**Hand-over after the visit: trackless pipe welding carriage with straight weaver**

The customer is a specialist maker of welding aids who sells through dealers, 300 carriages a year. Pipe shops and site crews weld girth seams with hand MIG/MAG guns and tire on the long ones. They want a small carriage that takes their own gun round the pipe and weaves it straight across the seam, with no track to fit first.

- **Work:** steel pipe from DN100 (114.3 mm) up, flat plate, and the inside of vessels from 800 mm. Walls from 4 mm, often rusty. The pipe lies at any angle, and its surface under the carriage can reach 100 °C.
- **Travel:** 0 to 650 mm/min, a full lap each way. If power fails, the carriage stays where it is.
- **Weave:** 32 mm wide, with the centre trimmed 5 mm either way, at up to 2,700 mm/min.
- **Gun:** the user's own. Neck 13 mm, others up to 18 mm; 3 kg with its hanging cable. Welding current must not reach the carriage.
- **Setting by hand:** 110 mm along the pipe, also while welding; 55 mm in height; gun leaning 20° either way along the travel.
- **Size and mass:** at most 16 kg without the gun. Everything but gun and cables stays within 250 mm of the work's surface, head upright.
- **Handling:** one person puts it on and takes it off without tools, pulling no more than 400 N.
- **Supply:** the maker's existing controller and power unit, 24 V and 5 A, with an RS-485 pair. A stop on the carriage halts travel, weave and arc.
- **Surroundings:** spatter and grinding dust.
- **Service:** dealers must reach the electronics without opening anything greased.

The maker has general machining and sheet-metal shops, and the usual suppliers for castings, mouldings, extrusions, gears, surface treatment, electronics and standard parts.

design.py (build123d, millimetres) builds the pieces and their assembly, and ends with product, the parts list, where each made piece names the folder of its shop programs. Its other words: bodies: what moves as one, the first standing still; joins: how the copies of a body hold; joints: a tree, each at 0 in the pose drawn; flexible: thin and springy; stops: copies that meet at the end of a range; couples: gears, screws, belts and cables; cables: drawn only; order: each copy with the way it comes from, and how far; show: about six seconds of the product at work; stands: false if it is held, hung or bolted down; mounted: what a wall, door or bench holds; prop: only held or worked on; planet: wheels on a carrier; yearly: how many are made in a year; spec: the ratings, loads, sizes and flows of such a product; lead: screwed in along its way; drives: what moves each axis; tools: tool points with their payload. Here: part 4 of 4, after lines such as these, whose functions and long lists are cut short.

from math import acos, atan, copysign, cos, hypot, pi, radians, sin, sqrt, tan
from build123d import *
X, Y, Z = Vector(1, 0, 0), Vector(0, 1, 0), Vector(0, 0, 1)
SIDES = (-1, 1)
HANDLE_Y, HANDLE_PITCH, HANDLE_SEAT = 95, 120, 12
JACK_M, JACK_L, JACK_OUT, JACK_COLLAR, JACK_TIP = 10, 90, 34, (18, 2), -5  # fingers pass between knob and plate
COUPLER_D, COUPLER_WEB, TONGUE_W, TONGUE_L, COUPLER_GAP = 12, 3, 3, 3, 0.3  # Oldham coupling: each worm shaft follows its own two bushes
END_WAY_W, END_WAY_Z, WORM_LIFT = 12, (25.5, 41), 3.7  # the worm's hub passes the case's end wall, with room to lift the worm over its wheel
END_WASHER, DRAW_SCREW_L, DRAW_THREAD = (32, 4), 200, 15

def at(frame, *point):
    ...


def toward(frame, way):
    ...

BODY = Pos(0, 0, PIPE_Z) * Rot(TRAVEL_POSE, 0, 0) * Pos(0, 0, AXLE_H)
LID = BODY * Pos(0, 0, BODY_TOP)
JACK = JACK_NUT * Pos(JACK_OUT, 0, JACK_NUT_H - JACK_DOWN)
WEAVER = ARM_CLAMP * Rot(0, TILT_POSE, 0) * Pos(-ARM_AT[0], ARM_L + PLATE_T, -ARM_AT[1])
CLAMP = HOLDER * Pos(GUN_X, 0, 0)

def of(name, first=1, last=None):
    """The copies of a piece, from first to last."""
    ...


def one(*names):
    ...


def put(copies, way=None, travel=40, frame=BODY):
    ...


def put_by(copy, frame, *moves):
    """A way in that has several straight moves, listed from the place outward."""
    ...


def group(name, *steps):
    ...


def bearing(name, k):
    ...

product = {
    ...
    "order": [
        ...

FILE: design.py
        group("weaver", put(one("Weaver plate")), put(one("Weaver arm"), -Y, 10, WEAVER), put(of("Arm screw", 1, 4), Y, 20, WEAVER),
              *(put(of("Guide rail", k) + of("Guide block", k), Y, 15, WEAVER) for k in (1, 2)), put(of("Guide screw", 1, 8), -Y, 15, WEAVER),
              put("@tray", Y, 15, WEAVER), put(of("Rail screw", 1, 8), Y, 20, WEAVER),
              put(one("Home sensor"), -Y, 30, WEAVER), put(one("Sensor nut"), -Y, 20, WEAVER), put("@weave motor", -Y, 40, WEAVER),
              put("@cover", -Y, 80, WEAVER), put("@cap", -Y, 20, WEAVER), put(of("Cover screw", 1, 4), -Z, 20, WEAVER),
              put(of("Flange screw", 1, 4), -Y, 15, WEAVER), put(one("Gun holder"), Y, 10, WEAVER), put(of("Holder screw", 1, 2), Y, 20, WEAVER),
              put(one("Gun clamp"), -X, 15, WEAVER), put(one("Pivot washer", "Lock washer"), X, 20, WEAVER), put(one("Pivot screw", "Lock screw"), X, 30, WEAVER),
              put(one("Sleeve"), Z, 40, WEAVER), put(one("Gun neck", "Gun handle", "Gun trigger"), Z, 110, WEAVER), put(one("Gun nozzle"), -Z, 60, WEAVER),
              put(one("Gun lever"), -X, 40, WEAVER)),
        put(one("Case half")), put(of("Shaft seal", 1, 2), -X, 10), put(of("Case dowel", 1, 2), X, 15), put("@axle 1", X, 110), put("@axle 2", X, 110),
        put_by("@front worm", BODY, WORM_LIFT * Z, 40 * X), put(of("Worm block screw", 2), Z, 35), put(one("Coupler"), Y, 10),
        put_by("@rear worm", BODY, WORM_LIFT * Z, (TONGUE_L + 0.5) * Y, 40 * X), put(of("Worm block screw", 3), Z, 35),
        put("@right half", X, 90), put(of("Case screw", 1, 2), -X, 35), put(of("Case screw", 3, 4), X, 35),
        put(one("Worm block screw") + of("Worm block screw", 4), Z, 35), put(of("End dowel", 1, 2), -Y, 15), put(of("End dowel", 3, 4), Y, 15),
        put([f"Key-{k}" for k in (1, 3, 4, 6)], Z, 10), *(put(f"@wheel {k}", s * X, 65) for k, s in zip(range(1, 5), SIDES * 2)),
        *(put(of("Wheel circlip", k), s * X, 15) for k, s in zip(range(1, 5), SIDES * 2)),
        *(put(bearing("Axle bearing", k), s * X, 15) for k, s in zip(range(1, 5), (-1, -1, 1, 1))),
        put(one("Gasket"), Z, 15), put("@deck", Z, 20), put(of("Deck screw", 1, 8), Z, 15),
        put("@front", -Y, 25), put("@rear", Y, 25), put(of("End screw", 1, 2) + of("Guard screw", 1, 2), -Y, 20), put(of("End screw", 3, 4) + of("Guard screw", 3, 4), Y, 20),
        put(one("Oil plug"), -Y, 15), put(of("Oil plug", 2), Y, 15), put(one("Side plate"), -X, 20), put("@jack plate", X, 20),
        put(of("Side screw", 1, 6), -X, 25), put(of("Side screw", 7, 12), X, 25), put(one("Jack screw"), Z, 50),
        put("@travel motor", Z, 65), put(of("Bracket screw", 1, 2) + of("Bracket foot screw", 1, 2), Z, 60),
        put(one("Board"), Z, 60), put(of("Board screw", 1, 4), Z, 12), put("@lid", Z, 150), put(of("Lid screw", 1, 4), Z, 20),
        put(of("Handle", 1, 2), Z, 10), put(of("Handle screw", 1, 4), Z, 40),
        put("@rail", -X, 190), put(one("Cross pinion"), Z, 45), put(one("Pinion bush"), Z, 95), put(one("Knob"), Z, 20), put(one("Knob set screw"), Y, 15),
        put(one("Play screw", "Rail lever"), -Y, 40), put("@slide", -X, 20), put(one("End washer"), X, 20), put(one("Draw screw"), X, DRAW_SCREW_L + 10),
        put_by("@weaver", BODY, 22 * Y, -120 * X),
        put(one("Arm washer"), -Y, 15), put(one("Arm end screw"), -Y, 20), put(one("Arm lever"), Z, 25),
        put(one("Control plug"), Y, 15), put(one("Weaver plug", "Trigger plug"), Z, 15), put("@pipe", -Z, 80),
    ],
    "show": [
        {"move": {"height": 15, "cross": 40}, "seconds": 0.7},
        {"move": {"swivel": 15, "tilt": 15, "gun angle": -15}, "seconds": 0.6},
        {"move": {"swivel": 0, "tilt": 0, "gun angle": 0}, "seconds": 0.6},
        {"move": {"height": 0, "cross": 0}, "seconds": 0.7},
        *({"move": {"front axle": -18 * k, "weave": 14 * (-1) ** k}, "seconds": 0.4, "steady": True} for k in range(1, 10)),
        {"move": {"front axle": -180, "weave": 0}, "seconds": 0.4, "steady": True},
    ],
    "stands": False,
    "mounted": one("Pipe"),  # the work lies in the site's own supports
    # Loads: gun and hanging cable, the jacked carriage pulled off by one handle, the jack against the magnets, and the travel drive's rating.
    "spec": {"grams": 12800 + 500 + 26800, "volts": 24, "watts": 120,
             "loads": [{"on": "Gun clamp-1", "newtons": 30, "way": [0, 0, -1], "at": at(CLAMP, 0, 0, 0)},
                       {"on": "Handle-1", "newtons": 400, "way": [0, 0, 1], "at": at(LID, 0, -HANDLE_Y, 35)},
                       {"on": "Jack screw-1", "newtons": 1350, "way": toward(BODY, Z), "at": at(JACK, 0, 0, -JACK_L)},
                       {"joint": "front axle", "newton_metres": 17}]},
}
